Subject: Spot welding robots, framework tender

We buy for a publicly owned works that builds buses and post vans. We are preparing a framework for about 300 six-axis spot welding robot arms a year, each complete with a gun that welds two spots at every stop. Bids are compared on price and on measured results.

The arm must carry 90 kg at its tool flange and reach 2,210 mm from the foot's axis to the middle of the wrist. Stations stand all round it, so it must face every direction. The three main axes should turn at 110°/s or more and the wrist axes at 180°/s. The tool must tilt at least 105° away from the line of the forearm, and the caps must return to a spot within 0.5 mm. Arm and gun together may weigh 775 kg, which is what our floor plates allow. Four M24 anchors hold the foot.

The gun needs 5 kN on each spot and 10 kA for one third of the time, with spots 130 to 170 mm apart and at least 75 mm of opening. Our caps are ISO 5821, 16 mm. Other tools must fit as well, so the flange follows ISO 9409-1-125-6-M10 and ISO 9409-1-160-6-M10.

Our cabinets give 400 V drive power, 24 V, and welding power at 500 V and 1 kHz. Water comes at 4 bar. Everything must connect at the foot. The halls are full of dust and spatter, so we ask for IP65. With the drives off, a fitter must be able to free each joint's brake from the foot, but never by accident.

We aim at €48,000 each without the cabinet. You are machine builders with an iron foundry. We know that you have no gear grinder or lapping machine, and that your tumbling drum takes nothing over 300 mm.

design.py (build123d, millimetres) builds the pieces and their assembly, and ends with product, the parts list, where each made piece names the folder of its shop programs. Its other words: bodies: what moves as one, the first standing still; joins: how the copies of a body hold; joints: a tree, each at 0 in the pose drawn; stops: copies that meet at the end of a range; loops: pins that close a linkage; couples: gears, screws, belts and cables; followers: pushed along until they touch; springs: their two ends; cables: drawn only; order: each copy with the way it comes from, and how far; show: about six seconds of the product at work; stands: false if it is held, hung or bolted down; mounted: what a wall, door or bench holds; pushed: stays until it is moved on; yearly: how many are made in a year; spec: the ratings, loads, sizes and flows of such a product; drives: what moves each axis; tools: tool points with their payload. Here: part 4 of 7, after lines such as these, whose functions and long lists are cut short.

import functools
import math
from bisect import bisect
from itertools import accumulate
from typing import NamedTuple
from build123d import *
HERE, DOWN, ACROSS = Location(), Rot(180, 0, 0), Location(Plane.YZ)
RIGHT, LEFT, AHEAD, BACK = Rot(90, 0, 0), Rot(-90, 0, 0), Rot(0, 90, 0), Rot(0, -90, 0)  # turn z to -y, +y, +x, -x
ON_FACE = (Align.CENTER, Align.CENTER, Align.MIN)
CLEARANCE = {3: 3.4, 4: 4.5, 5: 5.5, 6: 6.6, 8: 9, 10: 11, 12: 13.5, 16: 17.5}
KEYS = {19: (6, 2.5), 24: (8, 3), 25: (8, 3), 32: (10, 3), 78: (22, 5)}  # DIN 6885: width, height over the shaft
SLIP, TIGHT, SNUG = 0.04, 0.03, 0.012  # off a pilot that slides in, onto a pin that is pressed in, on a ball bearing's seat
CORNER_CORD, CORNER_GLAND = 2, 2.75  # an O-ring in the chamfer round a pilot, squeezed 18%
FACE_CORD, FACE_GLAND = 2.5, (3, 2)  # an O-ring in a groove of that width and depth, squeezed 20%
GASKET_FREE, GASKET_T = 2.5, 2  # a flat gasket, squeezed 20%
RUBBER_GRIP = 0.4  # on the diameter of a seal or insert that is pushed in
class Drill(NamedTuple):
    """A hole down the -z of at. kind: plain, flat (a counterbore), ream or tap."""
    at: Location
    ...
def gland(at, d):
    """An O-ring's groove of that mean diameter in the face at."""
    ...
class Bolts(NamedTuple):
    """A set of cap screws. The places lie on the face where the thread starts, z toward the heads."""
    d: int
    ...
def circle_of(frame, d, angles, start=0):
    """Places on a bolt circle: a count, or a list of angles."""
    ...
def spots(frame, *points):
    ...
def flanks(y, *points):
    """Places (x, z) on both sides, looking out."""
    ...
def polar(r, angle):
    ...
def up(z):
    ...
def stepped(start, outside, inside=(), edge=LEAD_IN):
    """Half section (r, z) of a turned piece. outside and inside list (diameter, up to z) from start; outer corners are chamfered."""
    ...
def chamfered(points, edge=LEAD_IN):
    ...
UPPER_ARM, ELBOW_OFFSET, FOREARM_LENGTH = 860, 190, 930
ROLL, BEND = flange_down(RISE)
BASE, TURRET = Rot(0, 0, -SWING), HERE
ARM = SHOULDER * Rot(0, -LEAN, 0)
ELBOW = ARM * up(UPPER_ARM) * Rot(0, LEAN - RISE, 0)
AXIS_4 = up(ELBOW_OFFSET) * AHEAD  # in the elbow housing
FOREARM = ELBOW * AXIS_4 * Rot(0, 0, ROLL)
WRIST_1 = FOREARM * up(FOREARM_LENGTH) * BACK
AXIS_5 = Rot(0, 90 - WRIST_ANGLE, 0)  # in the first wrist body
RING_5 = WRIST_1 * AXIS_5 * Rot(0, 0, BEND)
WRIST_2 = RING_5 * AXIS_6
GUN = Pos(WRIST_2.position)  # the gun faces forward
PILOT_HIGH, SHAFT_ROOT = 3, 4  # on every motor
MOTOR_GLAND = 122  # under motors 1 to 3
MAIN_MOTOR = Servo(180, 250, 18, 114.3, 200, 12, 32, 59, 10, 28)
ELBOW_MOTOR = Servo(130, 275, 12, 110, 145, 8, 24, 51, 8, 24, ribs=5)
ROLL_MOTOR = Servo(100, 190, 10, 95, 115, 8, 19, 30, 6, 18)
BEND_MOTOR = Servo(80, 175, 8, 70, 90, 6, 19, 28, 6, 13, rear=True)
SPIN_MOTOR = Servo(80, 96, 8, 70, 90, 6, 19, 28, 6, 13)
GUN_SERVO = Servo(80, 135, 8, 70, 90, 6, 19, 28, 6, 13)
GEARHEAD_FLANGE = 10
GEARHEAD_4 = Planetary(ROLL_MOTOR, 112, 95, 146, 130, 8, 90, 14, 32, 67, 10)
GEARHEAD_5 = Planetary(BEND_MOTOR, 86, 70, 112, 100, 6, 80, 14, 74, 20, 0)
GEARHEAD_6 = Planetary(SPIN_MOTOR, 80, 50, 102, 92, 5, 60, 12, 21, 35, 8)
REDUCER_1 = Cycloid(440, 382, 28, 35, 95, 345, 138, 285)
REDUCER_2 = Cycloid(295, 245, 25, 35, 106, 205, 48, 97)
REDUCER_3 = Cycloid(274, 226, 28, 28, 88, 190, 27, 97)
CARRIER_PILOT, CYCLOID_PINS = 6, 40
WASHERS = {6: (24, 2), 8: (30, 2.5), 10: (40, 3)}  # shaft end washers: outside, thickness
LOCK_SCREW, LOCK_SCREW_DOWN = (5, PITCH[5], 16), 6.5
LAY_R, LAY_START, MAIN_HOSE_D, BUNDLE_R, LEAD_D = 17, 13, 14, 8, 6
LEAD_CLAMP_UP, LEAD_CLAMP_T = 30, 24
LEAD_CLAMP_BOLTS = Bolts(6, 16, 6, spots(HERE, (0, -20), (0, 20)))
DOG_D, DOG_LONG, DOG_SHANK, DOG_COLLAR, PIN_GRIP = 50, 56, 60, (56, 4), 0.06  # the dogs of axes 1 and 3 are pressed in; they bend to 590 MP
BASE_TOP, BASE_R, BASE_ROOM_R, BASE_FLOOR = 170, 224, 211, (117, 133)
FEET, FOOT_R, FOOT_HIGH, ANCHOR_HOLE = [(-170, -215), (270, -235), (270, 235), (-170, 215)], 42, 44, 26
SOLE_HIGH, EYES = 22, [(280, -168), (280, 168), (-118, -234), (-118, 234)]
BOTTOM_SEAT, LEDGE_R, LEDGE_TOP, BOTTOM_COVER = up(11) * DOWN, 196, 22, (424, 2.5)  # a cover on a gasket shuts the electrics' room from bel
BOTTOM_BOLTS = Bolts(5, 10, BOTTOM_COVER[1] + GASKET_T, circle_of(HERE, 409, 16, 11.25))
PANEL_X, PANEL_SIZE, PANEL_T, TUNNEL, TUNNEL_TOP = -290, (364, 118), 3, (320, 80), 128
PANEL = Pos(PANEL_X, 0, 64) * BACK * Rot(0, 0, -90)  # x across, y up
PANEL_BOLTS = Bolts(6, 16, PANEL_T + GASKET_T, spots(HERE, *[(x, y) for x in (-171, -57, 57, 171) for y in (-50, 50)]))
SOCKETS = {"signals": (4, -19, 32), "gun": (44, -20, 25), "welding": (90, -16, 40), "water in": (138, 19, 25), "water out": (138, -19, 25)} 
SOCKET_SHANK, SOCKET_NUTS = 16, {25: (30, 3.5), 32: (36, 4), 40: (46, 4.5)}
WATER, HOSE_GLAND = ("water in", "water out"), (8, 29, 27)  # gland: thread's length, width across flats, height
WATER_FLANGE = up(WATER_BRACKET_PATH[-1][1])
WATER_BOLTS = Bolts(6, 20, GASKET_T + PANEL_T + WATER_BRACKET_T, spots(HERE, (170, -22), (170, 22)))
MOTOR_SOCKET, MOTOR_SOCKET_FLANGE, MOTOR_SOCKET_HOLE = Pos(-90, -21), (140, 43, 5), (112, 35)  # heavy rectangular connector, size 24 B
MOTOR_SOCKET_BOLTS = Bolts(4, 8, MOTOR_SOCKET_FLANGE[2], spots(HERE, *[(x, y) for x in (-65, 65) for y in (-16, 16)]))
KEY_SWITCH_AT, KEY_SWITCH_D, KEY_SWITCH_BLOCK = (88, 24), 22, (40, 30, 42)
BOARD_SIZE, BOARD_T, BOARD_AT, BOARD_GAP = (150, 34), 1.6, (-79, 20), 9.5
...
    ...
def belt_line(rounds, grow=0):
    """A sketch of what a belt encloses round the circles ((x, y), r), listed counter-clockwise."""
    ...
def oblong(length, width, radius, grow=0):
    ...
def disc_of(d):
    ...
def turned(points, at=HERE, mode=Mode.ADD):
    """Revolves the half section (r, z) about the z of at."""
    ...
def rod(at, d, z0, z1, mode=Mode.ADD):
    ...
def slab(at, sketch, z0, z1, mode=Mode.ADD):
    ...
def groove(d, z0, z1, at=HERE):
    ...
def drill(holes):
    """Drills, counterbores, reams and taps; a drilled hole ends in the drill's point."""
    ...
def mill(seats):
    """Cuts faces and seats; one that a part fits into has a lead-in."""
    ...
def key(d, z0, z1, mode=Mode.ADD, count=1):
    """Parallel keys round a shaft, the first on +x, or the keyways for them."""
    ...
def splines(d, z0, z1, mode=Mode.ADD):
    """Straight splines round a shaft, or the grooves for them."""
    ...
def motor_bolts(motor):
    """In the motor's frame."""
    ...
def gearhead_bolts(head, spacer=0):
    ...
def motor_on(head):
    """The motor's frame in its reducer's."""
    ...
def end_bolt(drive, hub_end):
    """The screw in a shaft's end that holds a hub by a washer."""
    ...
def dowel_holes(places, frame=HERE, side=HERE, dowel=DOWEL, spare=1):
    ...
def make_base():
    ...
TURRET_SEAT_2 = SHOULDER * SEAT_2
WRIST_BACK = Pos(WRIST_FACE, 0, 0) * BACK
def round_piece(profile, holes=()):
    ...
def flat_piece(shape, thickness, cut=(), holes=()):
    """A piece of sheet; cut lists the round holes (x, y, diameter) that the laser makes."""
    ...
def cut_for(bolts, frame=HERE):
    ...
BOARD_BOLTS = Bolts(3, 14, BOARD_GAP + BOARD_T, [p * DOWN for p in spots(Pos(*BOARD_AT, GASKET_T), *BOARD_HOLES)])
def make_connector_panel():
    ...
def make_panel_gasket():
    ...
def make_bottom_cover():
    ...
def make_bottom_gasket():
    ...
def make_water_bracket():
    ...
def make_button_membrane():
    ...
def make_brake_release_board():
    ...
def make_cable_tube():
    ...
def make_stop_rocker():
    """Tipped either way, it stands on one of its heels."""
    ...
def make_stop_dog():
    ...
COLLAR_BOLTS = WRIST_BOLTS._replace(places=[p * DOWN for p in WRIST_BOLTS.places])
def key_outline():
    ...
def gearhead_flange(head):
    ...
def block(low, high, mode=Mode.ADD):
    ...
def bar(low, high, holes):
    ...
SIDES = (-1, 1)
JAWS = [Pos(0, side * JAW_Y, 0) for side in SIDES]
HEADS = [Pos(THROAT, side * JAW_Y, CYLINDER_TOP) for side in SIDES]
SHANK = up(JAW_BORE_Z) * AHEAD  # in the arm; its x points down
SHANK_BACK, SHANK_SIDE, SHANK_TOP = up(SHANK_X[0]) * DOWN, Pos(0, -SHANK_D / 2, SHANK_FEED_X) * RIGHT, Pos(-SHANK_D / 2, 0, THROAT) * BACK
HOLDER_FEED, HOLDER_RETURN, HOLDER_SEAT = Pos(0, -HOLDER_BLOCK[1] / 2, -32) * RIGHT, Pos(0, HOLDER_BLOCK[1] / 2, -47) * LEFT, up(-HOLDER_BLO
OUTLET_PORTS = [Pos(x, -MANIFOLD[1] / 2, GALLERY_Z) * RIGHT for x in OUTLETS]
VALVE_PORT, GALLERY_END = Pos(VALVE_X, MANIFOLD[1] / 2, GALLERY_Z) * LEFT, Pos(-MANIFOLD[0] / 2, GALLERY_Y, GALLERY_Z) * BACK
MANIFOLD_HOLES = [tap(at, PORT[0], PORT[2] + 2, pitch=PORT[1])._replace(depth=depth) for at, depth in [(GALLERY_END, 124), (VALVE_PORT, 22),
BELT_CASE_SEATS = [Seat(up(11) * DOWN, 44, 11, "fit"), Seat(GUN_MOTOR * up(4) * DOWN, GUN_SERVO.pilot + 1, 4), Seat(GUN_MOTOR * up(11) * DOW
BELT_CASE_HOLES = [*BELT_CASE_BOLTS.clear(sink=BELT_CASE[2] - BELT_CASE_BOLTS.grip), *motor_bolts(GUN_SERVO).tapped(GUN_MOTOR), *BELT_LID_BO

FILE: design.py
def make_water_manifold():
    return bar((-MANIFOLD[0] / 2, -MANIFOLD[1] / 2, 0), (MANIFOLD[0] / 2, MANIFOLD[1] / 2, MANIFOLD[2]), MANIFOLD_HOLES)


def belt_run(d):
    return belt_line([((0, 0), d / 2), ((0, BELT_CENTRES), d / 2)])


def belt_case_outline():
    return Pos(0, BELT_CASE_MID) * oblong(*BELT_CASE[:2], 6)


def make_belt_case():
    with BuildPart() as part:
        slab(HERE, belt_case_outline(), 0, BELT_CASE[2])
        slab(HERE, belt_run(BELT_ROOM[0]), BELT_ROOM[1], BELT_CASE[2], Mode.SUBTRACT)
        mill(BELT_CASE_SEATS)
        drill(BELT_CASE_HOLES)
    return part.part


def make_pulley_flange():
    return flat_piece(disc_of(PULLEY_FLANGE), WASHERS[GUN_SERVO.end_screw][1], [(0, 0, CLEARANCE[GUN_SERVO.end_screw])])


def make_belt_case_lid():
    return flat_piece(belt_case_outline(), BELT_LID_T, cut_for(BELT_LID_BOLTS))


# ---------------------------------------------------------------- bought units

RUN = 0.05  # play a side where a unit's own bearings are not drawn
STATOR_END, BRAKE_END = 0.62, 0.82  # shares of a motor's length


def motor_flange(m):
    with BuildSketch() as sketch:
        Rectangle(m.square, m.square)
        Circle(m.circle / 2 + 1.2 * m.screw, mode=Mode.INTERSECT)
    return sketch.sketch


def motor_section(m):
    with BuildSketch() as sketch:
        Rectangle(m.square - 2, m.square - 2)
        Rectangle(*[m.circle - 2 * m.screw] * 2, rotation=45, mode=Mode.INTERSECT)
        fillet(sketch.vertices(), m.screw)
    return sketch.sketch

def motor_sockets(m):
    """The mouths of the power and the encoder plug; they look back along the motor."""
    if m.rear:
        return [Pos(0, -side * m.socket, -m.length - m.socket) * DOWN for side in SIDES]
    return [Pos(m.square / 2 + 0.55 * m.socket, side * 0.6 * m.socket, -0.88 * m.length) * DOWN for side in SIDES]


def stator(m):
    with BuildPart() as part:
        slab(HERE, motor_flange(m), -m.flange, 0)
        slab(HERE, motor_section(m), -STATOR_END * m.length, -m.flange)
        for z in (-STATOR_END * m.length * k / m.ribs for k in range(1, m.ribs)):
            groove(m.square - 8, z - 4, z + 4)
        turned(stepped(-1, [(m.pilot - SLIP, PILOT_HIGH)]))
        rod(HERE, m.shaft + 6 + 2 * RUN, -m.length, PILOT_HIGH, Mode.SUBTRACT)
        rod(HERE, m.square / 2 + 2, -m.length, -m.flange - 8, Mode.SUBTRACT)
        drill(motor_bolts(m).clear())
    return part.part


def brake(m):
    front, back = -STATOR_END * m.length, -BRAKE_END * m.length
    with BuildPart() as part:
        slab(HERE, motor_section(m), back, front)
        for mouth in [] if m.rear else motor_sockets(m):
            rod(mouth, m.socket, -0.2 * m.length, 0)
            rod(Pos(0, mouth.position.Y, (front + back) / 2) * AHEAD, 0.8 * m.socket, 0, mouth.position.X)
        rod(HERE, m.shaft + 2 * RUN, back, front, Mode.SUBTRACT)
        rod(HERE, 0.7 * m.square + 2, (front + back) / 2 - 3.2, (front + back) / 2 + 3.2, Mode.SUBTRACT)
    return part.part


def encoder(m):
    with BuildPart() as part:
        r, front = 0.42 * m.square, -BRAKE_END * m.length
        turned([(0, -m.length), (r - 3, -m.length, 0.12 * m.square), (r, front), (r - 5, front), (r - 8, front - 14), (0, front - 14)])
        for mouth in motor_sockets(m) if m.rear else []:
            rod(mouth, m.socket, -m.socket, 0)
    return part.part


def rotor(m):
    front, back = -STATOR_END * m.length, -BRAKE_END * m.length
    disc = (front + back) / 2
    with BuildPart() as part:
        turned(stepped(back - 10, [(0.4 * m.square, back - 8), (m.shaft, disc - 3), (0.7 * m.square, disc + 3), (m.shaft, front + 0.2), (m.square / 2, -m.flange - 8.2), (m.shaft + 6, SHAFT_ROOT), (m.shaft - 0.02, m.tip)]))
        key(m.shaft, SHAFT_ROOT + 4, m.tip - 3)
        rod(HERE, m.end_screw, m.tip - 2.2 * m.end_screw, m.tip, Mode.SUBTRACT)
    return part.part


def gearhead_housing(head):
    m = head.motor
    with BuildPart() as part:
        slab(HERE, gearhead_flange(head), -GEARHEAD_FLANGE, 0)
        slab(HERE, motor_flange(m), -head.length, 12 - head.length)
        turned(stepped(1 - head.length, [(head.body - 2, -1), (head.pilot - SLIP, head.nose)]))
        rod(HERE, m.pilot, -head.length, SHAFT_ROOT - head.length, Mode.SUBTRACT)
        rod(HERE, 38, -head.length, -6, Mode.SUBTRACT)
        rod(HERE, head.body - 8, m.tip - head.length + 2, -3.8, Mode.SUBTRACT)
        rod(HERE, max(head.shaft, 44) + 2 * RUN, -6, head.nose, Mode.SUBTRACT)
        drill(gearhead_bolts(head).clear() + [Drill(motor_on(head) * p, m.screw, 12, "flat") for p in motor_bolts(m).places])
    return part.part


def gearhead_carrier(head):
    planet = (head.body - 8 - 12) / 2 - 0.4
    with BuildPart() as part:
        nose = [(44, head.nose + 1), (head.shaft - 0.02, head.tip)] if head.end_screw else [(head.shaft, head.tip)]
        turned(stepped(-10, [(head.body - 8.4, -4), *nose], edge=0.3))
        for at in circle_of(HERE, planet + 12.4, 3):
            rod(at, planet, head.motor.tip - head.length + 2.2, -9)
        if head.end_screw:
            splines(head.shaft, head.nose + 1, head.tip - 1)
            rod(HERE, head.end_screw, head.tip - 2.2 * head.end_screw, head.tip, Mode.SUBTRACT)
        else:
            drill([Drill(up(head.tip), 32, 4, "flat"), *[Drill(up(-GEARHEAD_5_X) * p, 5, 11, "flat") for p in PINION_5_BOLTS.places]])
    return part.part


def gearhead_sun(head):
    """In the motor's frame."""
    m = head.motor
    with BuildPart() as part:
        turned(stepped(SHAFT_ROOT, [(34, m.tip + 1.8), (12, head.length - 10.2)]))
        rod(HERE, m.shaft, SHAFT_ROOT, m.tip + 0.3, Mode.SUBTRACT)
        key(m.shaft, SHAFT_ROOT, m.tip, Mode.SUBTRACT)
    return part.part


def cycloid_levels(c):
    """Where the two discs start, and their width."""
    low, high = 22 - c.spigot, c.face - 34
    return (low + 0.2, (low + high) / 2 + 1), (high - low) / 2 - 1.2


def main_bearings(c, r):
    """The two rows of angular-contact balls, as ridges on a carrier of radius r."""
    return [p for z in (12 - c.spigot, c.face - 24) for p in ((r, z - 7), (r + 7, z), (r, z + 7))]


def cycloid_case(c, bolts):
    r, (starts, wide) = c.carrier / 2 + RUN, cycloid_levels(c)
    with BuildPart() as part:
        turned(stepped(-c.spigot, [(c.body - SLIP, 0), (c.rim, c.flange), (c.body, c.face - 10)]))
        turned([(0, -c.spigot), (r, -c.spigot), *main_bearings(c, r), (r, c.face), (0, c.face)], mode=Mode.SUBTRACT)
        rod(HERE, c.carrier + 14, starts[0], starts[1] + wide, Mode.SUBTRACT)
        with Locations(*circle_of(up(starts[0]), c.carrier + 14, CYCLOID_PINS)):
            Cylinder(4, starts[1] + wide - starts[0], align=ON_FACE)
        drill(bolts.clear())
    return part.part


def cycloid_posts(c):
    """Three cranks and three posts join the carrier's flanges: (place, diameter)."""
    return [(at, (c.carrier - c.bore) * (0.2, 0.26)[k % 2]) for k, at in enumerate(circle_of(HERE, (c.carrier + c.bore) / 2, 6, CRANK_ANGLE))]


def cycloid_carrier(c, bolts):
    r, (starts, wide) = c.carrier / 2 - SLIP / 2, cycloid_levels(c)
    with BuildPart() as part:
        turned(chamfered([(c.bore / 2, 1 - c.spigot), (r, 1 - c.spigot), *main_bearings(c, r), (r, c.face), (c.bore / 2, c.face)]))
        rod(HERE, c.rim, starts[0] - 0.2, starts[1] + wide + 0.2, Mode.SUBTRACT)
        for at, d in cycloid_posts(c):
            rod(at, d, starts[0] - 1, starts[1] + wide + 1)
        mill([gland(up(c.face), c.gland)])
        drill([Drill(p, bolts.d, bolts.length - bolts.grip + 4, "flat") for p in bolts.places])
    return part.part


def cycloid_disc(c):
    lobes = CYCLOID_PINS - 1
    with BuildPart() as part:
        with BuildSketch():
            with BuildLine():
                for k in range(2 * lobes):
                    ThreePointArc(*[polar(c.carrier / 2 + 0.4 + 2.2 * (-1) ** k * (j == 1), 90 * (2 * k + j) / lobes) for j in range(3)])
            make_face()
        extrude(amount=cycloid_levels(c)[1])
        for at, d in [*cycloid_posts(c), (HERE, c.bore)]:
            rod(at, d + 2 * RUN, 0, c.face, Mode.SUBTRACT)
    return part.part


def make_axis_1_input_gear():
    return round_piece(stepped(-60, [(REDUCER_1.bore - 2 * RUN, 0)], [(104, 0)]), [Drill(p, 6, 12, "flat") for p in WHEEL_1_BOLTS.places])


def make_axis_2_input_gear():
    with BuildPart() as part:
        turned(stepped(SHAFT_ROOT, [(45, 72), (30, 135), (45, 158)], [(MAIN_MOTOR.shaft, MAIN_MOTOR.tip + 1), (11, INPUT_2_SCREW_SEAT), (18, 158)]))
        key(MAIN_MOTOR.shaft, SHAFT_ROOT, MAIN_MOTOR.tip, Mode.SUBTRACT)
    return part.part


def make_axis_3_input_gear():
    with BuildPart() as part:
        turned(stepped(-146, [(24, WALL_3_Y - BEARING_3[2] - 1), (BEARING_3[0] + SNUG, WALL_3_Y), (31, WHEEL_3_Y), (BEARING_3[0] + SNUG, LID_3_Y + BEARING_3[2])]))
        key(BEARING_3[0], WHEEL_3_Y + 3, WHEEL_3_Y + 24)
    return part.part


def bearing_ring(size, outer):
    """One ring of a ball bearing; the row of balls is a ridge on the inner ring."""
    bore, outside, wide = size
    pitch, ball = (bore + outside) / 4, 0.15 * (outside - bore)
    with BuildPart() as part:
        turned(stepped(0, [(outside if outer else 2 * pitch - 1.3 * ball, wide)], [(2 * pitch + 1.3 * ball if outer else bore, wide)], 0.3))
        with Locations(up(wide / 2)):
            Torus(pitch - 0.05, ball + 0.04 * outer + 0.1, mode=Mode.SUBTRACT if outer else Mode.ADD)
    return part.part


def make_idler_bearing_cup():
    bore, outside, wide = NEEDLE
    with BuildPart() as part:
        Cylinder(outside / 2, wide)
        fillet(part.edges().filter_by(GeomType.CIRCLE), 0.8 * NEEDLE_CUP)
        Cylinder(outside / 2 - NEEDLE_CUP, wide - 2 * NEEDLE_CUP, mode=Mode.SUBTRACT)
        Cylinder(bore / 2 + 0.2 * NEEDLE_D, wide, mode=Mode.SUBTRACT)
    return part.part


def make_idler_bearing_needles():
    middle, room = (NEEDLE[0] + NEEDLE_D) / 2, NEEDLE[2] - 2 * NEEDLE_CUP
    with BuildPart() as part:
        Cylinder(middle + 0.25 * NEEDLE_D, room - 0.2)
        Cylinder(middle - 0.2 * NEEDLE_D, room, mode=Mode.SUBTRACT)
        with PolarLocations(middle, NEEDLES):
            Cylinder(NEEDLE_D / 2 - 0.01, room - 1.6)
    return part.part


def taper_ring(outer):
    """One ring of the taper roller bearing; the cup's back is z = 0."""
    bore, outside, wide = TAPER
    cup = [(55, 0), (outside / 2, 0), (outside / 2, TAPER_CUP), (60.5, TAPER_CUP)]
    cone = [(bore / 2, 0), (47, 0), (47, 4), (55.45, 2), (60.7, 23), (51, 25), (51, wide), (bore / 2, wide)]
    return round_piece(chamfered(cup if outer else cone, 1))


def roller_ring(outer):
    """One ring of the crossed roller bearing; the row of rollers is a ridge on the inner ring."""
    bore, outside, wide = ROLLER
    p, h, mid = ROLLER_PITCH / 2, 0.707 * ROLLER_D, wide / 2
    if outer:
        holes = [Drill(at, d, deep, "flat") for at in circle_of(up(wide), ROLLER_OUTER, 10) for d, deep in ((5.5, wide), (9.5, ROLLER_SINK))]
        return round_piece(chamfered([(p + 0.25, 0), (outside / 2, 0), (outside / 2, wide), (p + 0.25, wide), (p + 0.25, mid + h - 0.2), (p + h + RUN, mid), (p + 0.25, mid - h + 0.2)]), holes)
    holes = [Drill(at, 5, wide, "flat") for at in circle_of(up(wide), ROLLER_INNER, 10)]
    return round_piece(chamfered([(bore / 2, 0), (p - 0.25, 0), (p - 0.25, mid - h - 0.25), (p + h, mid), (p - 0.25, mid + h + 0.25), (p - 0.25, wide), (bore / 2, wide)]), holes)


def lip_seal(size):
    """The air side is z = 0."""
    r, h, w = (size[0] - RUBBER_GRIP) / 2, (size[1] - size[0]) / 2 + RUBBER_GRIP, size[2]
    shape = [(0.93, 0), (1, 0.1), (1, 0.9), (0.93, 1), (0.72, 1), (0.72, 0.28), (0.36, 0.28), (0.42, 0.85), (0.27, 0.95), (0, 0.72), (0.24, 0.28), (0.26, 0)]
    return round_piece([(r + a * h, b * w) for a, b in shape])


def ring(bore, outside, high):
    return round_piece(stepped(0, [(outside, high)], [(bore, high)], 0))


def hexagon(flats):
    with BuildSketch() as sketch:
        RegularPolygon(flats / 2, 6, major_radius=False)
    return sketch.sketch


@functools.cache
def cap_screw(d, length):
    head, flats = {3: (5.5, 2.5), 4: (7, 3), 5: (8.5, 4), 6: (10, 5), 8: (13, 6), 10: (16, 8), 12: (18, 10), 16: (24, 14)}[d]
    with BuildPart() as part:
        turned(stepped(-length, [(d, 0), (head, d)], edge=0.08 * d))
        slab(HERE, hexagon(flats), 0.45 * d, d, Mode.SUBTRACT)
    return part.part


def dowel(size):
    return round_piece(stepped(0, [size]))


def screw_plug(size):
    with BuildPart() as part:
        turned(stepped(-size[2], [(size[0], 0)]))
        slab(HERE, hexagon(size[0] / 2), -4, 0, Mode.SUBTRACT)
    return part.part


@functools.cache
def nut(d, flats, high, collar=0):
    with BuildPart() as part:
        slab(HERE, hexagon(flats), 0, high)
        rod(HERE, flats - 0.6, 0, high + collar)
        rod(HERE, d, 0, high + collar, Mode.SUBTRACT)
    return part.part


def make_locknut():
    bore, outside, wide = LOCKNUT
    with BuildPart() as part:
        turned(stepped(0, [(outside, wide)], [(bore, wide)], 1))
        with PolarLocations(outside / 2, 4):
            Box(7, 8, 3 * wide, mode=Mode.SUBTRACT)
    return part.part


def make_spindle_key():
    with BuildPart() as part:
        slab(HERE, key_outline(), KEY_FLOOR, WHEEL_4_BORE / 2 + KEYS[WHEEL_4_BORE][1])
    return part.part


def make_earth_lug():
    with BuildPart() as part:
        slab(HERE, belt_line([((0, 0), 8), ((0, 12), 3.5)]), 0, LUG_T)
        rod(up(3.6) * LEFT, 7, 10, 22)
        rod(HERE, 8.4, 0, LUG_T, Mode.SUBTRACT)
    return part.part


def rubber_insert(bore, high, ways):
    """It grips the leads (x, y, diameter) and closes the bore round them."""
    with BuildPart() as part:
        rod(HERE, bore + RUBBER_GRIP, 0, high)
        for x, y, d in ways:
            rod(Pos(x, y), d, 0, high, Mode.SUBTRACT)
    return part.part


def o_ring(d, cord):
    with BuildPart() as part:
        Torus(d / 2, cord / 2)
    return part.part


def make_lifting_eye():
    with BuildPart() as part:
        turned([(0, -24), (8, -24), (8, 0), (17.5, 0), (17.5, 6), (11, 13), (0, 13)])
        with Locations(up(31) * Rot(0, 0, 60) * RIGHT):
            Torus(24.5, 7)
    return part.part


def round_socket(name):
    d = SOCKETS[name][2]
    return round_piece(stepped(-SOCKET_SHANK, [(d, 0), (d + 8, 4), (d + 2, 26)]), [Drill(up(26), d - 5, 18, "flat")])


def socket_nuts(*names, face=HERE):
    return [PANEL_AT * face * Pos(x, y, GASKET_T - SOCKET_NUTS[d][1]) * nut(d, *SOCKET_NUTS[d]) for x, y, d in (SOCKETS[name] for name in names)]


def make_hose_gland():
    shank, flats, high = HOSE_GLAND
    with BuildPart() as part:
        turned(stepped(-shank, [(SOCKETS[WATER[0]][2], high)], edge=1))
        for z0, z1 in ((0, 4), (10, high - 4)):
            slab(HERE, hexagon(flats), z0, z1)
        rod(HERE, MAIN_HOSE_D, -shank, high, Mode.SUBTRACT)
    return part.part


def make_motor_socket():
    (long, wide, thick), (hole_long, hole_wide) = MOTOR_SOCKET_FLANGE, MOTOR_SOCKET_HOLE
    with BuildPart() as part:
        slab(HERE, oblong(long, wide, 4), 0, thick)
        slab(HERE, oblong(hole_long + 7, wide, 4), 0, 29)
        slab(HERE, oblong(hole_long - 2, hole_wide - 1, 2), -SOCKET_SHANK, 0)
        slab(HERE, oblong(hole_long - 2, hole_wide - 1, 2), 14, 29, Mode.SUBTRACT)
        drill(MOTOR_SOCKET_BOLTS.clear())
    return part.part


def make_key_switch_head():
    with BuildPart() as part:
        turned(stepped(-SOCKET_SHANK, [(KEY_SWITCH_D, 0), (30, 9), (19, 12)]))
        slab(HERE, oblong(8, 2, 0.5), 2, 12, Mode.SUBTRACT)
    return part.part


def make_key_switch_block():
    long, wide, deep = KEY_SWITCH_BLOCK
    return bar((-long / 2, -wide / 2, -deep), (long / 2, wide / 2, 0), [Drill(HERE, KEY_SWITCH_D, SOCKET_SHANK, "flat")])


def make_water_bulkhead():
    return round_piece(stepped(-SOCKET_SHANK, [(SOCKETS["water in"][2], 0), (33, 4), (20, 16), (16, 32)], [(10, 32)]))


def make_encoder_battery():
    long, wide, high = BATTERY_SIZE
    return bar((-long / 2, -wide / 2, -high), (long / 2, wide / 2, 0), [Drill(Pos(x, 0, 0), 4, 9, "flat") for x in (-20, 20)])


def make_encoder_converter():
    long, wide, high = CONVERTER_SIZE
    return bar((-long / 2, -wide / 2, -high), (long / 2, wide / 2, 0), [])


def make_signal_box():
    with BuildPart() as part:
        slab(HERE, oblong(*SIGNAL_BOX[:2], 1.5), 0, SIGNAL_BOX[2])
        for at in SIGNAL_PORTS:
            rod(at, SIGNAL_PLUG[0], -1, SIGNAL_PLUG[1])
        drill(SIGNAL_BOX_BOLTS.clear())
    return part.part


def conduit_bore(at, z0, z1):
    """A bore with three ribs about its middle."""
    bore, wide = CONDUIT_RIB
    ribs = [(z0 + z1) / 2 + k * CONDUIT_PITCH for k in (-1, 0, 1)]
    turned(stepped(z0, [*[step for z in ribs for step in ((CONDUIT_D, z - wide / 2), (bore, z + wide / 2))], (CONDUIT_D, z1)], edge=0), at, Mode.SUBTRACT)


def conduit_ring(at, grips=True):
    middle, half = at * up(HOLDER_UP), HOLDER_LONG / 2
    turned(stepped(-half, [(78, -12), (70, 12), (78, half)], edge=2), middle * AHEAD)
    slab(at, oblong(HOLDER_LONG, 38, 4), 1, 19)
    slab(middle, oblong(20, 96, 4), -9, 9)  # hinge and latch
    if grips:
        conduit_bore(middle * AHEAD, -half, half)
    else:
        rod(middle * AHEAD, CONDUIT_D + 3, -half, half, Mode.SUBTRACT)


def make_conduit_fitting():
    (wide, thick), (socket, long) = FITTING_FLANGE, FITTING_SOCKET
    with BuildPart() as part:
        slab(HERE, oblong(wide, wide, 6), 0, thick)
        turned(stepped(-JUNCTION_WALL, [(JUNCTION_BORE - SLIP, 1), (socket, long)]))
        rod(HERE, CONDUIT_RIB[0], -JUNCTION_WALL, 2, Mode.SUBTRACT)
        conduit_bore(HERE, 2, long)
        drill(FITTING_BOLTS.clear())
    return part.part


def make_conduit_holder():
    with BuildPart() as part:
        slab(HERE, oblong(*HOLDER_FOOT[:2], 8), 0, HOLDER_FOOT[2])
        conduit_ring(HERE)
        drill(HOLDER_BOLTS.clear())
    return part.part


def tee_rail(play=0):
    half = [(8 + play, 0), (8 + play, 6 - play), (13 + play, 6 - play), (13 + play, 11 + play)]
    return outline(half + [(-y, z) for y, z in half[::-1]])


def make_retractor_guide():
    with BuildPart() as part:
        slab(ACROSS, tee_rail(), RAIL_X[0], FRONT_RING_X + HOLDER_LONG / 2)
        block((RAIL_X[0], -15, 0), (RAIL_X[0] + RETRACTOR_STOP, 15, 15))
        conduit_ring(Pos(FRONT_RING_X, 0, 0), grips=False)
        drill(RETRACTOR_BOLTS.clear(sink=6.5))
    return part.part


def make_retractor_carriage():
    with BuildPart() as part:
        conduit_ring(HERE)
        slab(ACROSS, tee_rail(0.1), -HOLDER_LONG, HOLDER_LONG, Mode.SUBTRACT)
    return part.part


TRANSFORMER_TAPS = [Drill(p, 10, 18, "flat") for p in CHEEK_TRANSFORMER.places] + [Drill(at * p, 8, 18, "flat") for at in JAWS for p in BUS_BOLTS.places[:2] + POLE_BOLTS.places]
CYLINDER_TAPS = [Drill(p, 8, 12, "flat") for p in CYLINDER_BOLTS.places] + [Drill(p, 5, 12, "flat") for p in BELT_CASE_BOLTS.places]
CYLINDER_PORTS = [Drill(at, 7, 3, "flat") for at in [Pos(CYLINDER[0] / 2, 0, z) * AHEAD for z in (-16, -42, -68)] + flanks(CYLINDER[0] / 2, *[(-24, z) for z in (-177, -209, -263, -295)])]  # sunk plugs and screws
NUT_Z = (-210, -160)
TAIL_LONG = 8
COOLER_INLETS = [Pos(-100, -CHEEK_Y, z) * RIGHT for z in (-285, -305, -325)]  # the winding's and the two rectifier plates'
COOLER_OUTLETS = [Pos(-74, -CHEEK_Y, -333) * RIGHT, Pos(-45, 40, TRANSFORMER[2]) * DOWN]  # from the plates to the lower electrodes
RETURN_INLETS = [*[Pos(TRANSFORMER[0], side * JAW_Y, -321) * BACK for side in SIDES], Pos(-100, CHEEK_Y, -305) * LEFT]
RETURN_OUTLET = Pos(TRANSFORMER[0], -60, -165) * BACK


def make_welding_transformer():
    x0, x1, z0, z1 = TRANSFORMER
    with BuildPart() as part:
        block((x0, -CHEEK_Y, z0), (x1, CHEEK_Y, z1))
        fillet(part.edges().filter_by(Axis.Z), 6)
        for a, b in (REAR_POLE, FRONT_POLE):
            block((a, INSULATOR_T - CHEEK_Y, POLE_LOW), (b, CHEEK_Y - INSULATOR_T, z0))
        slab(Pos(-50, 0, z1), oblong(110, 130, 10), 0, 42)  # primary terminal box
        for at in (*COOLER_INLETS, *COOLER_OUTLETS, *RETURN_INLETS, RETURN_OUTLET):
            slab(at, hexagon(15), 0, TAIL_LONG)
        drill(TRANSFORMER_TAPS)
    return part.part


def make_cylinder_body():
    with BuildPart() as part:
        slab(HERE, oblong(CYLINDER[0], CYLINDER[0], 5), -CYLINDER[1], 0)
        turned(stepped(-1, [(44 - SLIP, PILOT_HIGH)]))
        slab(HERE, oblong(42, 42, 6, RUN), NUT_Z[0] - STROKE[1] - WEAR_STROKE - 4, NUT_Z[1] - STROKE[0], Mode.SUBTRACT)
        rod(HERE, 32 + 2 * RUN, -CYLINDER[1], NUT_Z[0], Mode.SUBTRACT)
        rod(HERE, 25 + 2 * RUN, NUT_Z[1], PILOT_HIGH, Mode.SUBTRACT)
        rod(HERE, 40 + 2 * RUN, -32.1, -13.9, Mode.SUBTRACT)
        drill(CYLINDER_TAPS + CYLINDER_PORTS + dowel_holes(CYLINDER_DOWELS))
    return part.part


def make_cylinder_rod():
    with BuildPart() as part:
        slab(HERE, oblong(42, 42, 6), *NUT_Z)
        turned(stepped(ROD_END - ROD_STUD[1], [(ROD_STUD[0], ROD_END), (32, NUT_Z[0] + 1)]))
        rod(HERE, 20 + 2 * RUN, -318, NUT_Z[1], Mode.SUBTRACT)
    return part.part


def make_cylinder_spindle():
    with BuildPart() as part:
        turned(stepped(-292, [(20, -32), (40, -14), (25, SHAFT_ROOT), (GUN_SERVO.shaft - 0.02, GUN_SERVO.tip)]))
        key(GUN_SERVO.shaft, SHAFT_ROOT + 4, GUN_SERVO.tip - 3)
        rod(HERE, 6, GUN_SERVO.tip - 2.2 * 6, GUN_SERVO.tip, Mode.SUBTRACT)
    return part.part


def make_pulley():
    with BuildPart() as part:
        turned(stepped(PULLEY_Z[0], [(32, BELT_Z[0] - 1.5), (PULLEY_FLANGE, BELT_Z[0] - 0.2), (PULLEY_D, PULLEY_Z[1])], [(GUN_SERVO.shaft, PULLEY_Z[1])], 0.3))
        key(GUN_SERVO.shaft, *PULLEY_Z, Mode.SUBTRACT)
    return part.part


def make_timing_belt():
    with BuildPart() as part:
        slab(HERE, belt_run(PULLEY_D + 2.4), *BELT_Z)
        slab(HERE, belt_run(PULLEY_D + 0.04), *BELT_Z, Mode.SUBTRACT)
    return part.part


def make_electrode_cap():
    return round_piece([(CAP_TAPER[0] / 2 - 0.01, 0), (CAP_D / 2, 0), (CAP_D / 2, 13, 4), (3, CAP_HIGH), (0, CAP_HIGH), (0, 10), (CAP_TAPER[0] / 2 - 0.51, 10)])


def make_hose_fitting():
    with BuildPart() as part:
        turned(stepped(-PORT[2], [(PORT[0], 1), (17, 34)]))
        slab(HERE, hexagon(19), 0, 9)
        rod(HERE, 8, -PORT[2], 34, Mode.SUBTRACT)
    return part.part


def make_water_valve():
    with BuildPart() as part:
        slab(HERE, oblong(78, 44, 14), 6, 62)
        fillet(part.edges().group_by(Axis.Z)[-1], 10)
        turned(stepped(-PORT[2], [(PORT[0], 0), (20, 7)]))
        rod(HERE, 8, -PORT[2], 16, Mode.SUBTRACT)
        rod(VALVE_INLET, PORT[0], -PORT[2] - 3, 0, Mode.SUBTRACT)
    return part.part


def make_hose_elbow():
    """The tail points to -x."""
    tail = up(ELBOW_HIGH) * BACK
    with BuildPart() as part:
        turned(stepped(-ELBOW_THREAD[2], [(ELBOW_THREAD[0], ELBOW_HIGH)]))
        slab(HERE, oblong(11, 11, 1), ELBOW_HIGH - 6, ELBOW_HIGH + 6)
        turned([(0, 0), (3, 0), *[p for z in range(10, ELBOW_TAIL, 4) for p in ((3, z), (3.5, z))], (3, ELBOW_TAIL), (0, ELBOW_TAIL)], tail)
        rod(HERE, 5, -ELBOW_THREAD[2], ELBOW_HIGH + 3, Mode.SUBTRACT)
        rod(tail, 4.5, 0, ELBOW_TAIL, Mode.SUBTRACT)
    return part.part


def water_tube(length):
    """It hangs from its threaded collar; the tip is cut at 45 degrees, open to -x."""
    with BuildPart() as part:
        turned(stepped(-length, [(WATER_TUBE[0], -TUBE_COLLAR), (ELBOW_THREAD[0], 0)], [(WATER_TUBE[1], 0)], 0))
        split(bisect_by=Plane((0, 0, 2 - length), z_dir=(1, 0, 1)))
    return part.part


def make_angled_shunt_end():
    foot, leg = POLE_LOW - SHUNT_T, SHUNT_X - SHUNT_T / 2
    with BuildPart() as part:
        slab(RIGHT, outline([(30, POLE_LOW), (30, foot), (leg, foot, 4), (leg, POLE_LOW - POLE_LEG), (leg + SHUNT_T, POLE_LOW - POLE_LEG), (leg + SHUNT_T, POLE_LOW, SHUNT_T + 4)]), -SHUNT_WIDE / 2, SHUNT_WIDE / 2)
        drill(POLE_BOLTS.clear())
    return part.part


def make_straight_shunt_end():
    return bar((HOLDER_BACK - SHUNT_T, -SHUNT_WIDE / 2, -SHUNT_LEG), (HOLDER_BACK, SHUNT_WIDE / 2, 0), SHUNT_BOLTS.clear())


CLAMP_MOUTH = up(LEAD_CLAMP_UP) * RIGHT * Rot(0, 0, 90)  # the leads run along its z, and its x points away from the foot


def make_hose_clip():
    outside, wide = HOSE_CLIP
    with BuildPart() as part:
        slab(Pos(-6, 0), oblong(26, wide, 3), 0, HOSE_CLIP_BOLT.grip)
        rod(up(HOSE_UP) * RIGHT, outside, -wide / 2, wide / 2)
        rod(up(HOSE_UP) * RIGHT, HOSE_D, -wide / 2, wide / 2, Mode.SUBTRACT)
        drill(HOSE_CLIP_BOLT.clear())
    return part.part


def cable_clamp(wide, high, ways):
    with BuildPart() as part:
        slab(up(high / 2) * RIGHT, oblong(wide, high, 4), -LEAD_CLAMP_T / 2, LEAD_CLAMP_T / 2)
        slab(HERE, oblong(22, 56, 4), 0, LEAD_CLAMP_BOLTS.grip)
        for x, y, d in ways:
            rod(CLAMP_MOUTH * Pos(x, y), d, -LEAD_CLAMP_T / 2, LEAD_CLAMP_T / 2, Mode.SUBTRACT)
        drill(LEAD_CLAMP_BOLTS.clear())
    return part.part


# ---------------------------------------------------------------- where the pieces stand

def bearing_to(frame, point):
    """The angle at which a point lies about the z of a frame."""
    p = (frame.inverse() * Pos(point)).position
    return math.degrees(math.atan2(p.Y, p.X))


def in_mesh(frame, gear, other, other_gear):
    """Turns frame about its z until its gear's teeth lie in the gaps of the other."""
    sense = round(frame.z_axis.direction.dot(other.z_axis.direction))
    return frame * Rot(0, 0, bearing_to(frame, other.position) - (180 - sense * other_gear.teeth * bearing_to(other, frame.position)) / gear.teeth)


CASE_1_AT, CARRIER_1_AT = BASE * SEAT_1, TURRET * SEAT_1
WHEEL_1_AT = TURRET * up(WHEEL_1_Z)
ROTOR_1_AT = in_mesh(MOTOR_1, PINION_1, WHEEL_1_AT, WHEEL_1)
CARRIER_2_AT, CARRIER_3_AT, CASE_3_AT = ARM * SEAT_2, ARM * up(UPPER_ARM) * SEAT_3, ELBOW * SEAT_3
PANEL_AT, PIN_AT, CAN_FRONT_AT = BASE * PANEL, ARM * PIN, BALANCER * up(CAN_Z[1])
PANEL_FACE = PANEL_AT * up(GASKET_T + PANEL_T)
SOCKETS_AT = {name: PANEL_FACE * Pos(x, y) for name, (x, y, _) in SOCKETS.items()}
ROCKER_AT = BASE * ROCKER * Rot(0, 0, ROCKER_TILT)
PISTON_AT, EYE_AT = BALANCER * up(ROD_Z), BALANCER * up(BALANCER_LINE.length) * BACK * Rot(0, 0, 180)
LID_3_AT, INPUT_3_AT = ELBOW * LID_3, ELBOW * LEFT
MOTOR_3_AT = LID_3_AT * MOTOR_3
ROTOR_3_AT = in_mesh(MOTOR_3_AT, PINION_3, INPUT_3_AT, WHEEL_3)
LID_4_AT, AXIS_4_AT, AXIS_5_AT = ELBOW * LID_4, ELBOW * AXIS_4, WRIST_1 * AXIS_5
DRIVE_4_AT, DRIVE_5_AT, DRIVE_6_AT = LID_4_AT * DRIVE_4, WRIST_1 * DRIVE_5, WRIST_2 * DRIVE_6
MOTOR_4_AT, MOTOR_5_AT, MOTOR_6_AT = DRIVE_4_AT * motor_on(GEARHEAD_4), DRIVE_5_AT * motor_on(GEARHEAD_5) * Rot(0, 0, 180), DRIVE_6_AT * motor_on(GEARHEAD_6) * Rot(0, 0, 180)
PINION_4_AT = in_mesh(DRIVE_4_AT, PINION_4, FOREARM, WHEEL_4)
PINION_5_AT = WRIST_1 * AHEAD * Rot(0, 0, 180 + (BEVEL_TEETH[1] * (BEND - 180) + 180) / BEVEL_TEETH[0])
IDLER_GEAR_AT = in_mesh(WRIST_2 * IDLER_AT, IDLER, GUN, WHEEL_6)
PINION_6_AT = in_mesh(DRIVE_6_AT, PINION_6, IDLER_GEAR_AT, IDLER)

LOCK_SCREWS_AT = [frame * sleeve.lock((sleeve.d - SLIP) / 2 + LOCK_SCREW[2]) for frame, sleeve in ((LID_4_AT, ECCENTRIC_4), (WRIST_2, ECCENTRIC_6))]
TAIL_CAP_AT = LID_4_AT * up(LID_T)
CONES = [FOREARM * up(FRONT_CONE - TAPER[2]), FOREARM * up(REAR_CONE + TAPER[2]) * DOWN]
INPUT_BEARINGS = [INPUT_3_AT * up(y) for y in (WALL_3_Y - BEARING_3[2], LID_3_Y)]
IDLER_BEARING_AT, IDLER_PIN_ON, LID_6_AT = IDLER_GEAR_AT * up(sum(IDLER_Z) / 2), WRIST_2 * IDLER_PIN_AT, WRIST_2 * UNDER_DRUM
JAWS_AT, HEADS_AT = [GUN * at for at in JAWS], [GUN * at for at in HEADS]
HOSE_CLIPS_AT = [jaw * at for jaw in JAWS_AT for at in HOSE_CLIPS]
BELTS_AT = [HEADS_AT[0] * Rot(0, 0, 180), HEADS_AT[1]]
GUN_MOTORS_AT = [at * GUN_MOTOR * Rot(0, 0, turn) for at, turn in zip(BELTS_AT, (0, 180))]
PULLEYS_AT = HEADS_AT + GUN_MOTORS_AT
BLOCKS_AT, SHANKS_AT = [at * up(HOLDER_TOP) for at in HEADS_AT], [at * SHANK for at in JAWS_AT]
UPPER_SHANKS_AT = [at * HOLDER_SEAT for at in BLOCKS_AT]
ELBOWS_AT = [at * port for at in BLOCKS_AT for port in (HOLDER_FEED, HOLDER_RETURN)] + [at * port for at in SHANKS_AT for port in (SHANK_BACK, SHANK_SIDE)]
ADAPTERS_AT = [at * Pos(THROAT, 0, JAW_BORE_Z) for at in JAWS_AT]
MANIFOLD_ON = GUN * MANIFOLD_FRAME
FITTINGS_AT = [MANIFOLD_ON * at for at in (VALVE_PORT * VALVE_INLET, *OUTLET_PORTS)]
HOLDERS_AT = [*[ARM * at for at in ARM_HOLDERS], WRIST_1 * HATCH * WRIST_HOLDER, TURRET_HOLDER]
CARRIAGE_AT, FRONT_RING_AT = spots(ELBOW * RETRACTOR, (CARRIAGE_X, 0), (FRONT_RING_X, 0))
PLUGGED = [("base", BASE, "base"), ("turret", TURRET, "turret"), ("elbow", LID_3_AT, "lid 3"), ("elbow", LID_4_AT, "lid 4"), ("forearm", WRIST_1, "wrist"),
           ("wrist", WRIST_2, "drum"), ("wrist", LID_6_AT, "lid 6"), ("upper arm", ARM, "arm")]
PLUGS_AT = [(on, frame * at) for on, frame, where in PLUGGED for at, _ in PLUGS[where]]
JUNCTION_AT = ELBOW * ELBOW_JUNCTION
MOUTHS_AT = {name: JUNCTION_AT * at for name, at in JUNCTION_MOUTHS.items()}
DOWELS = [(on, piece, frame * at) for on, piece, frame, places in (  # the body, the piece that they are pressed into, and their middles, looking out of it
    ("elbow", "Elbow housing-1", LID_3_AT, LID_3_DOWELS), ("elbow", "Elbow housing-1", LID_4_AT, LID_4_DOWELS), ("forearm", "Forearm collar-1", FOREARM, WRIST_DOWEL),
    ("wrist", "Second wrist body-1", LID_6_AT, LID_6_DOWELS), ("gun", "Gun side plate-1", GUN, FRONT_DOWELS[:2]), ("gun", "Gun side plate-2", GUN, FRONT_DOWELS[2:]),
    *[("gun", f"Cylinder body-{k + 1}", head, CYLINDER_DOWELS) for k, head in enumerate(HEADS_AT)],
    *[("gun", f"Electrode arm-{k + 1}", jaw, [SHANK_DOWEL * up(DOWEL[1] / 2)]) for k, jaw in enumerate(JAWS_AT)]) for at in places]


def in_corner(pilot, *mouths, side=1):
    """The chamfer is on the bore, or with side = -1 on the pilot."""
    inset = CORNER_GLAND * (1 - math.sqrt(0.5))
    return pilot + 2 * side * inset, CORNER_CORD, [(on, at * up(-inset)) for on, at in mouths]


def in_groove(d, *faces):
    return d, FACE_CORD, [(on, at * up(-FACE_GLAND[1] / 2)) for on, at in faces]


O_RINGS = {  # name: mean diameter, cord, and for each copy the body and the place
    "Axis 1 case O-ring": in_corner(REDUCER_1.body, ("base", CASE_1_AT)),
    "Axis 2 case O-ring": in_corner(REDUCER_2.body, ("turret", TURRET_SEAT_2)),
    "Axis 3 case O-ring": in_corner(REDUCER_3.body, ("elbow", CASE_3_AT)),
    "Pilot O-ring": in_corner(TUBE_OD, ("base", up(BASE_FLOOR[1])), ("elbow", DRIVE_4_AT * DOWN)),
    "Axis 5 case O-ring": in_corner(GEARHEAD_5.pilot, ("forearm", DRIVE_5_AT * up(SPACER_T) * DOWN)),
    "Axis 6 case O-ring": in_corner(GEARHEAD_6.pilot, ("wrist", DRIVE_6_AT * DOWN)),
    "Axis 4 eccentric O-ring": in_corner(ECCENTRIC_4.d, ("elbow", LID_4_AT * ECCENTRIC_4.seat().at * DOWN), side=-1),
    "Axis 6 eccentric O-ring": in_corner(ECCENTRIC_6.d, ("wrist", WRIST_2 * ECCENTRIC_6.seat().at * DOWN), side=-1),
    "Conduit O-ring": in_corner(JUNCTION_BORE, ("elbow", MOUTHS_AT["rear"])),
    "Tail cap O-ring": in_groove(TAIL_CAP_GLAND, ("elbow", TAIL_CAP_AT * DOWN)),
    "Wrist O-ring": in_corner(WRIST_PILOT, ("forearm", WRIST_1 * WRIST_BACK)),
    "Hatch O-ring": in_corner(HATCH_D, ("forearm", WRIST_1 * HATCH)),
    "Idler O-ring": in_corner(IDLER_JOURNAL, ("wrist", IDLER_PIN_ON * up(IDLER_FACE) * DOWN)),
    "Axis 6 bearing O-ring": in_groove(LID_6_GLAND, ("wrist", LID_6_AT * LID_6_SEAT)),
    "Turret O-ring": in_groove(REDUCER_1.gland, ("turret", CARRIER_1_AT * up(REDUCER_1.face))),
    "Arm O-ring": in_groove(REDUCER_2.gland, ("upper arm", CARRIER_2_AT * up(REDUCER_2.face)), ("upper arm", CARRIER_3_AT * up(REDUCER_3.face))),
    "Motor O-ring": in_groove(MOTOR_GLAND, ("turret", MOTOR_1 * DOWN), ("turret", MOTOR_2 * DOWN), ("elbow", MOTOR_3_AT * DOWN)),
}

# The screws are class 12.9. They and the balancer's stud go in with medium thread-locking compound, the water fittings with thread sealant; the earth screw goes in dry.
SCREWS = {  # name: its set, and for each place of the set the body and the frame
    "Panel screw": (PANEL_BOLTS, [("base", PANEL_AT)]),
    "Water bracket screw": (WATER_BOLTS, [("base", PANEL_AT)]),
    "Bottom cover screw": (BOTTOM_BOLTS, [("base", BASE * BOTTOM_SEAT)]),
    "Board screw": (BOARD_BOLTS, [("base", PANEL_AT)]),
    "Motor socket screw": (MOTOR_SOCKET_BOLTS, [("base", PANEL_FACE * MOTOR_SOCKET)]),
    "Battery screw": (BATTERY_BOLTS, [("base", PANEL_AT)]),
    "Earth screw": (EARTH_BOLT, [("base", BASE)]),
    "Cable tube screw": (TUBE_BOLTS, [("base", BASE)]),
    "Axis 1 case screw": (CASE_1, [("base", CASE_1_AT)]),
    "Turret screw": (DECK_BOLTS, [("turret", CARRIER_1_AT)]),
    "Neck screw": (NECK_BOLTS, [("turret", CARRIER_1_AT)]),
    "Centre gear screw": (WHEEL_1_BOLTS, [("centre gear", WHEEL_1_AT)]),
    "Main motor screw": (motor_bolts(MAIN_MOTOR), [("turret", MOTOR_1), ("turret", MOTOR_2)]),
    "Axis 1 pinion screw": (end_bolt(MAIN_MOTOR, PINION_1.z1), [("rotor 1", ROTOR_1_AT)]),
    "Axis 2 input screw": (Bolts(10, 25, INPUT_2_SCREW_SEAT - MAIN_MOTOR.tip, [up(MAIN_MOTOR.tip)]), [("rotor 2", MOTOR_2)]),
    "Axis 2 case screw": (CASE_2, [("turret", TURRET_SEAT_2)]),
    "Shoulder screw": (CARRIER_2, [("upper arm", CARRIER_2_AT)]),
    "Balancer cap screw": (FRONT_CAP_BOLTS, [("balancer can", CAN_FRONT_AT)]),
    "Jack screw": (JACK_BOLTS, [("balancer can", CAN_FRONT_AT)]),
    "Spring plate screw": (PISTON_BOLT, [("balancer rod", PISTON_AT)]),
    "Bracket screw": (BRACKET_BOLTS, [("turret", BRACKET_PAD)]),
    "Pin keeper screw": (PIN_KEEPER_BOLTS, [("upper arm", PIN_AT)]),
    "Axis 3 case screw": (CASE_3, [("elbow", CASE_3_AT)]),
    "Elbow screw": (CARRIER_3, [("upper arm", CARRIER_3_AT)]),
    "Hub cover screw": (HUB_COVER_BOLTS, [("upper arm", ARM * HUB_COVER_AT)]),
    "Axis 3 cover screw": (LID_3_BOLTS, [("elbow", LID_3_AT)]),
    "Axis 3 motor screw": (motor_bolts(ELBOW_MOTOR), [("elbow", MOTOR_3_AT)]),
    "Axis 3 pinion screw": (end_bolt(ELBOW_MOTOR, PINION_3.z1), [("rotor 3", ROTOR_3_AT)]),
    "Guard screw": (GUARD_BOLTS, [("elbow", LID_3_AT)]),
    "Axis 4 cover screw": (LID_4_BOLTS, [("elbow", LID_4_AT)]),
    "Tail cap screw": (TAIL_CAP_BOLTS, [("elbow", TAIL_CAP_AT)]),
    "Axis 4 reducer screw": (gearhead_bolts(GEARHEAD_4), [("elbow", DRIVE_4_AT)]),
    "Axis 4 motor screw": (motor_bolts(ROLL_MOTOR), [("elbow", MOTOR_4_AT)]),
    "Axis 4 pinion screw": (end_bolt(GEARHEAD_4, PINION_4.z1), [("pinion 4", PINION_4_AT)]),
    "Wrist screw": (COLLAR_BOLTS, [("forearm", FOREARM)]),
    "Axis 5 reducer screw": (gearhead_bolts(GEARHEAD_5, SPACER_T), [("forearm", DRIVE_5_AT)]),
    "Axis 5 motor screw": (motor_bolts(BEND_MOTOR), [("forearm", MOTOR_5_AT)]),
    "Bevel pinion screw": (PINION_5_BOLTS, [("pinion 5", PINION_5_AT)]),
    "Axis 5 inner screw": (INNER_5, [("forearm", AXIS_5_AT)]),
    "Axis 5 outer screw": (OUTER_5, [("wrist", RING_5)]),
    "Bevel ring screw": (RIM_BOLTS, [("wrist", RING_5)]),
    "Wrist cover screw": (HATCH_BOLTS, [("forearm", WRIST_1 * HATCH)]),
    "Axis 6 outer screw": (OUTER_6, [("wrist", LID_6_AT)]),
    "Axis 6 cover screw": (LID_6_BOLTS, [("wrist", LID_6_AT)]),
    "Idler screw": (IDLER_BOLT, [("wrist", IDLER_PIN_ON)]),
    "Axis 6 reducer screw": (gearhead_bolts(GEARHEAD_6), [("wrist", DRIVE_6_AT)]),
    "Axis 6 motor screw": (motor_bolts(SPIN_MOTOR), [("wrist", MOTOR_6_AT)]),
    "Axis 6 pinion screw": (end_bolt(GEARHEAD_6, PINION_6.z1), [("pinion 6", PINION_6_AT)]),
    "Axis 6 gear screw": (WHEEL_6_BOLTS, [("gun", GUN)]),
    "Flange screw": (FLANGE_BOLTS, [("gun", GUN)]),
    "Centring ring screw": (CENTRING_BOLTS, [("gun", GUN)]),
    "Bushing screw": (BUSHING_BOLTS, [("gun", GUN)]),
    "Gun screw": (GUN_BOLTS, [("gun", GUN)]),
    "Side plate screw": (CHEEK_TOP, [("gun", GUN)]),
    "Front plate screw": (FRONT_BOLTS, [("gun", GUN)]),
    "Transformer screw": (CHEEK_TRANSFORMER, [("gun", GUN)]),
    "Electrode arm screw": (JAW_BOLTS, [("gun", GUN)]),
    "Bus bar screw": (BUS_BOLTS, [("gun", at) for at in JAWS_AT]),
    "Shank screw": (SHANK_BOLTS, [("gun", at) for at in JAWS_AT]),
    "Hose clip screw": (HOSE_CLIP_BOLT, [("gun", at) for at in HOSE_CLIPS_AT]),
    "Pole screw": (POLE_BOLTS, [("gun", at) for at in JAWS_AT]),
    "Shunt screw": (SHUNT_BOLTS, list(zip(("right electrode", "left electrode"), BLOCKS_AT))),
    "Gun clamp screw": (LEAD_CLAMP_BOLTS, [("gun", GUN * LEAD_CLAMP)]),
    "Cylinder screw": (CYLINDER_BOLTS, [("gun", at) for at in HEADS_AT]),
    "Belt case screw": (BELT_CASE_BOLTS, [("gun", at) for at in BELTS_AT]),
    "Belt lid screw": (BELT_LID_BOLTS, [("gun", at) for at in BELTS_AT]),
    "Gun motor screw": (motor_bolts(GUN_SERVO), [("gun", at) for at in GUN_MOTORS_AT]),
    "Pulley screw": (end_bolt(GUN_SERVO, PULLEY_Z[1]), list(zip(("right spindle", "left spindle", "right gun rotor", "left gun rotor"), PULLEYS_AT))),
    "Manifold screw": (MANIFOLD_BOLTS, [("gun", MANIFOLD_ON)]),
    "Signal box screw": (SIGNAL_BOX_BOLTS, [("gun", GUN * SIGNAL_BOX_AT)]),
    "Post screw": (POST_BOLTS, [("elbow", ELBOW)]),
    "Tray screw": (TRAY_BOLTS, [("elbow", ELBOW)]),
    "Rail screw": (RAIL_BOLTS, [("elbow", ELBOW)]),
    "Retractor screw": (RETRACTOR_BOLTS, [("elbow", ELBOW * RETRACTOR)]),
    "Holder screw": (HOLDER_BOLTS, list(zip(("upper arm", "upper arm", "forearm", "turret"), HOLDERS_AT))),
    "Turret clamp screw": (LEAD_CLAMP_BOLTS, [("turret", TURRET_CLAMP)]),
    "Junction screw": (JUNCTION_BOLTS, [("elbow", JUNCTION_AT)]),
    "Conduit fitting screw": (FITTING_BOLTS, [("elbow", MOUTHS_AT["rear"])]),
    "Junction lid screw": (JUNCTION_LID_BOLTS, [("elbow", JUNCTION_AT)]),
}


def screw_places(name):
    """(copy, body, place) for each screw of that name."""
    bolts, sets = SCREWS[name]
    return [(f"{name}-{k + 1}", on, at) for k, (on, at) in enumerate((on, at) for on, frame in sets for at in bolts.heads(frame))]


def screws(name):
    return [at * cap_screw(*SCREWS[name][0][:2]) for _, _, at in screw_places(name)]


def o_rings(name):
    d, cord, places = O_RINGS[name]
    return each(o_ring(d, cord), *[at for _, at in places])


def each(part, *places):
    return [at * part for at in places]


def end_washer(size):
    return ring(CLEARANCE[size], *WASHERS[size])


if __name__ == "__main__":
    assembly = Compound(children=[
        BASE * make_base(),  # Base-1
        *each(make_lifting_eye(), *spots(BASE * up(FOOT_HIGH), *EYES)),  # Lifting eye
        BASE * BOTTOM_SEAT * up((GASKET_T - GASKET_FREE) / 2) * make_bottom_gasket(),  # Bottom gasket-1
        BASE * BOTTOM_SEAT * up(GASKET_T) * make_bottom_cover(),  # Bottom cover-1
        PANEL_AT * up((GASKET_T - GASKET_FREE) / 2) * make_panel_gasket(),  # Panel gasket-1
        PANEL_AT * up(GASKET_T) * make_connector_panel(),  # Connector panel-1
        PANEL_AT * Pos(*BOARD_AT, GASKET_T + PANEL_T) * make_button_membrane(),  # Button membrane-1
        PANEL_FACE * MOTOR_SOCKET * make_motor_socket(),  # Motor socket-1
        SOCKETS_AT["signals"] * round_socket("signals"),  # Signal socket-1
        SOCKETS_AT["gun"] * round_socket("gun"),  # Panel socket-1
        SOCKETS_AT["welding"] * round_socket("welding"),  # Welding socket-1
        *each(make_hose_gland(), *[SOCKETS_AT[name] for name in WATER]),  # Hose gland
        PANEL_FACE * make_water_bracket(),  # Water bracket-1
        *each(make_water_bulkhead(), *[SOCKETS_AT[name] * WATER_FLANGE for name in WATER]),  # Water bulkhead
        *socket_nuts("gun", *WATER) + socket_nuts(*WATER, face=WATER_FLANGE),  # Socket nut
        *socket_nuts("signals"),  # Signal socket nut
        *socket_nuts("welding"),  # Welding socket nut
        PANEL_FACE * Pos(*KEY_SWITCH_AT) * make_key_switch_head(),  # Key switch head-1
        PANEL_AT * Pos(*KEY_SWITCH_AT, GASKET_T) * make_key_switch_block(),  # Key switch block-1
        PANEL_AT * Pos(*BOARD_AT, GASKET_T - BOARD_GAP - BOARD_T) * make_brake_release_board(),  # Brake release board-1
        PANEL_AT * Pos(*BOARD_AT, GASKET_T - BOARD_GAP - BOARD_T) * Pos(*CONVERTER_AT) * make_encoder_converter(),  # Encoder converter-1
        *each(ring(3.2, 6, BOARD_GAP), *[PANEL_AT * at for at in BOARD_BOLTS.places]),  # Board spacer
        PANEL_AT * Pos(*BATTERY_AT, GASKET_T) * make_encoder_battery(),  # Encoder battery-1
        *each(ring(4.3, 9, SEAL_WASHER_T), *[at * up(-SEAL_WASHER_T) for at in BATTERY_BOLTS.heads(PANEL_AT)]),  # Battery washer
        BASE * EARTH_AT * ring(8.4, 15, LOCK_WASHER_T),  # Earth lock washer-1
        BASE * EARTH_AT * up(LOCK_WASHER_T) * make_earth_lug(),  # Earth lug-1
        ROCKER_AT * up(-ROCKER_T / 2) * make_stop_rocker(),  # Stop rocker-1
        ROCKER_AT * up(-ROCKER_PIN[1] / 2) * dowel(ROCKER_PIN),  # Rocker pin-1
        *each(make_stop_dog(), TURRET_DOG, ARM * ARM_DOG),  # Stop dog
        ARM * ARM_DOG * up(DOG_COLLAR[1]) * ring(DOG_D - STOP_SLEEVE_GRIP, STOP_SLEEVE_D, DOG_LONG - DOG_COLLAR[1]),  # Stop sleeve-1
        BASE * make_cable_tube(),  # Cable tube-1
        up(BASE_FLOOR[0] + 1) * rubber_insert(TUBE_BORE, CLAMP_T, RISERS),  # Cable clamp-1
        CASE_1_AT * cycloid_case(REDUCER_1, CASE_1),  # Axis 1 reducer case-1
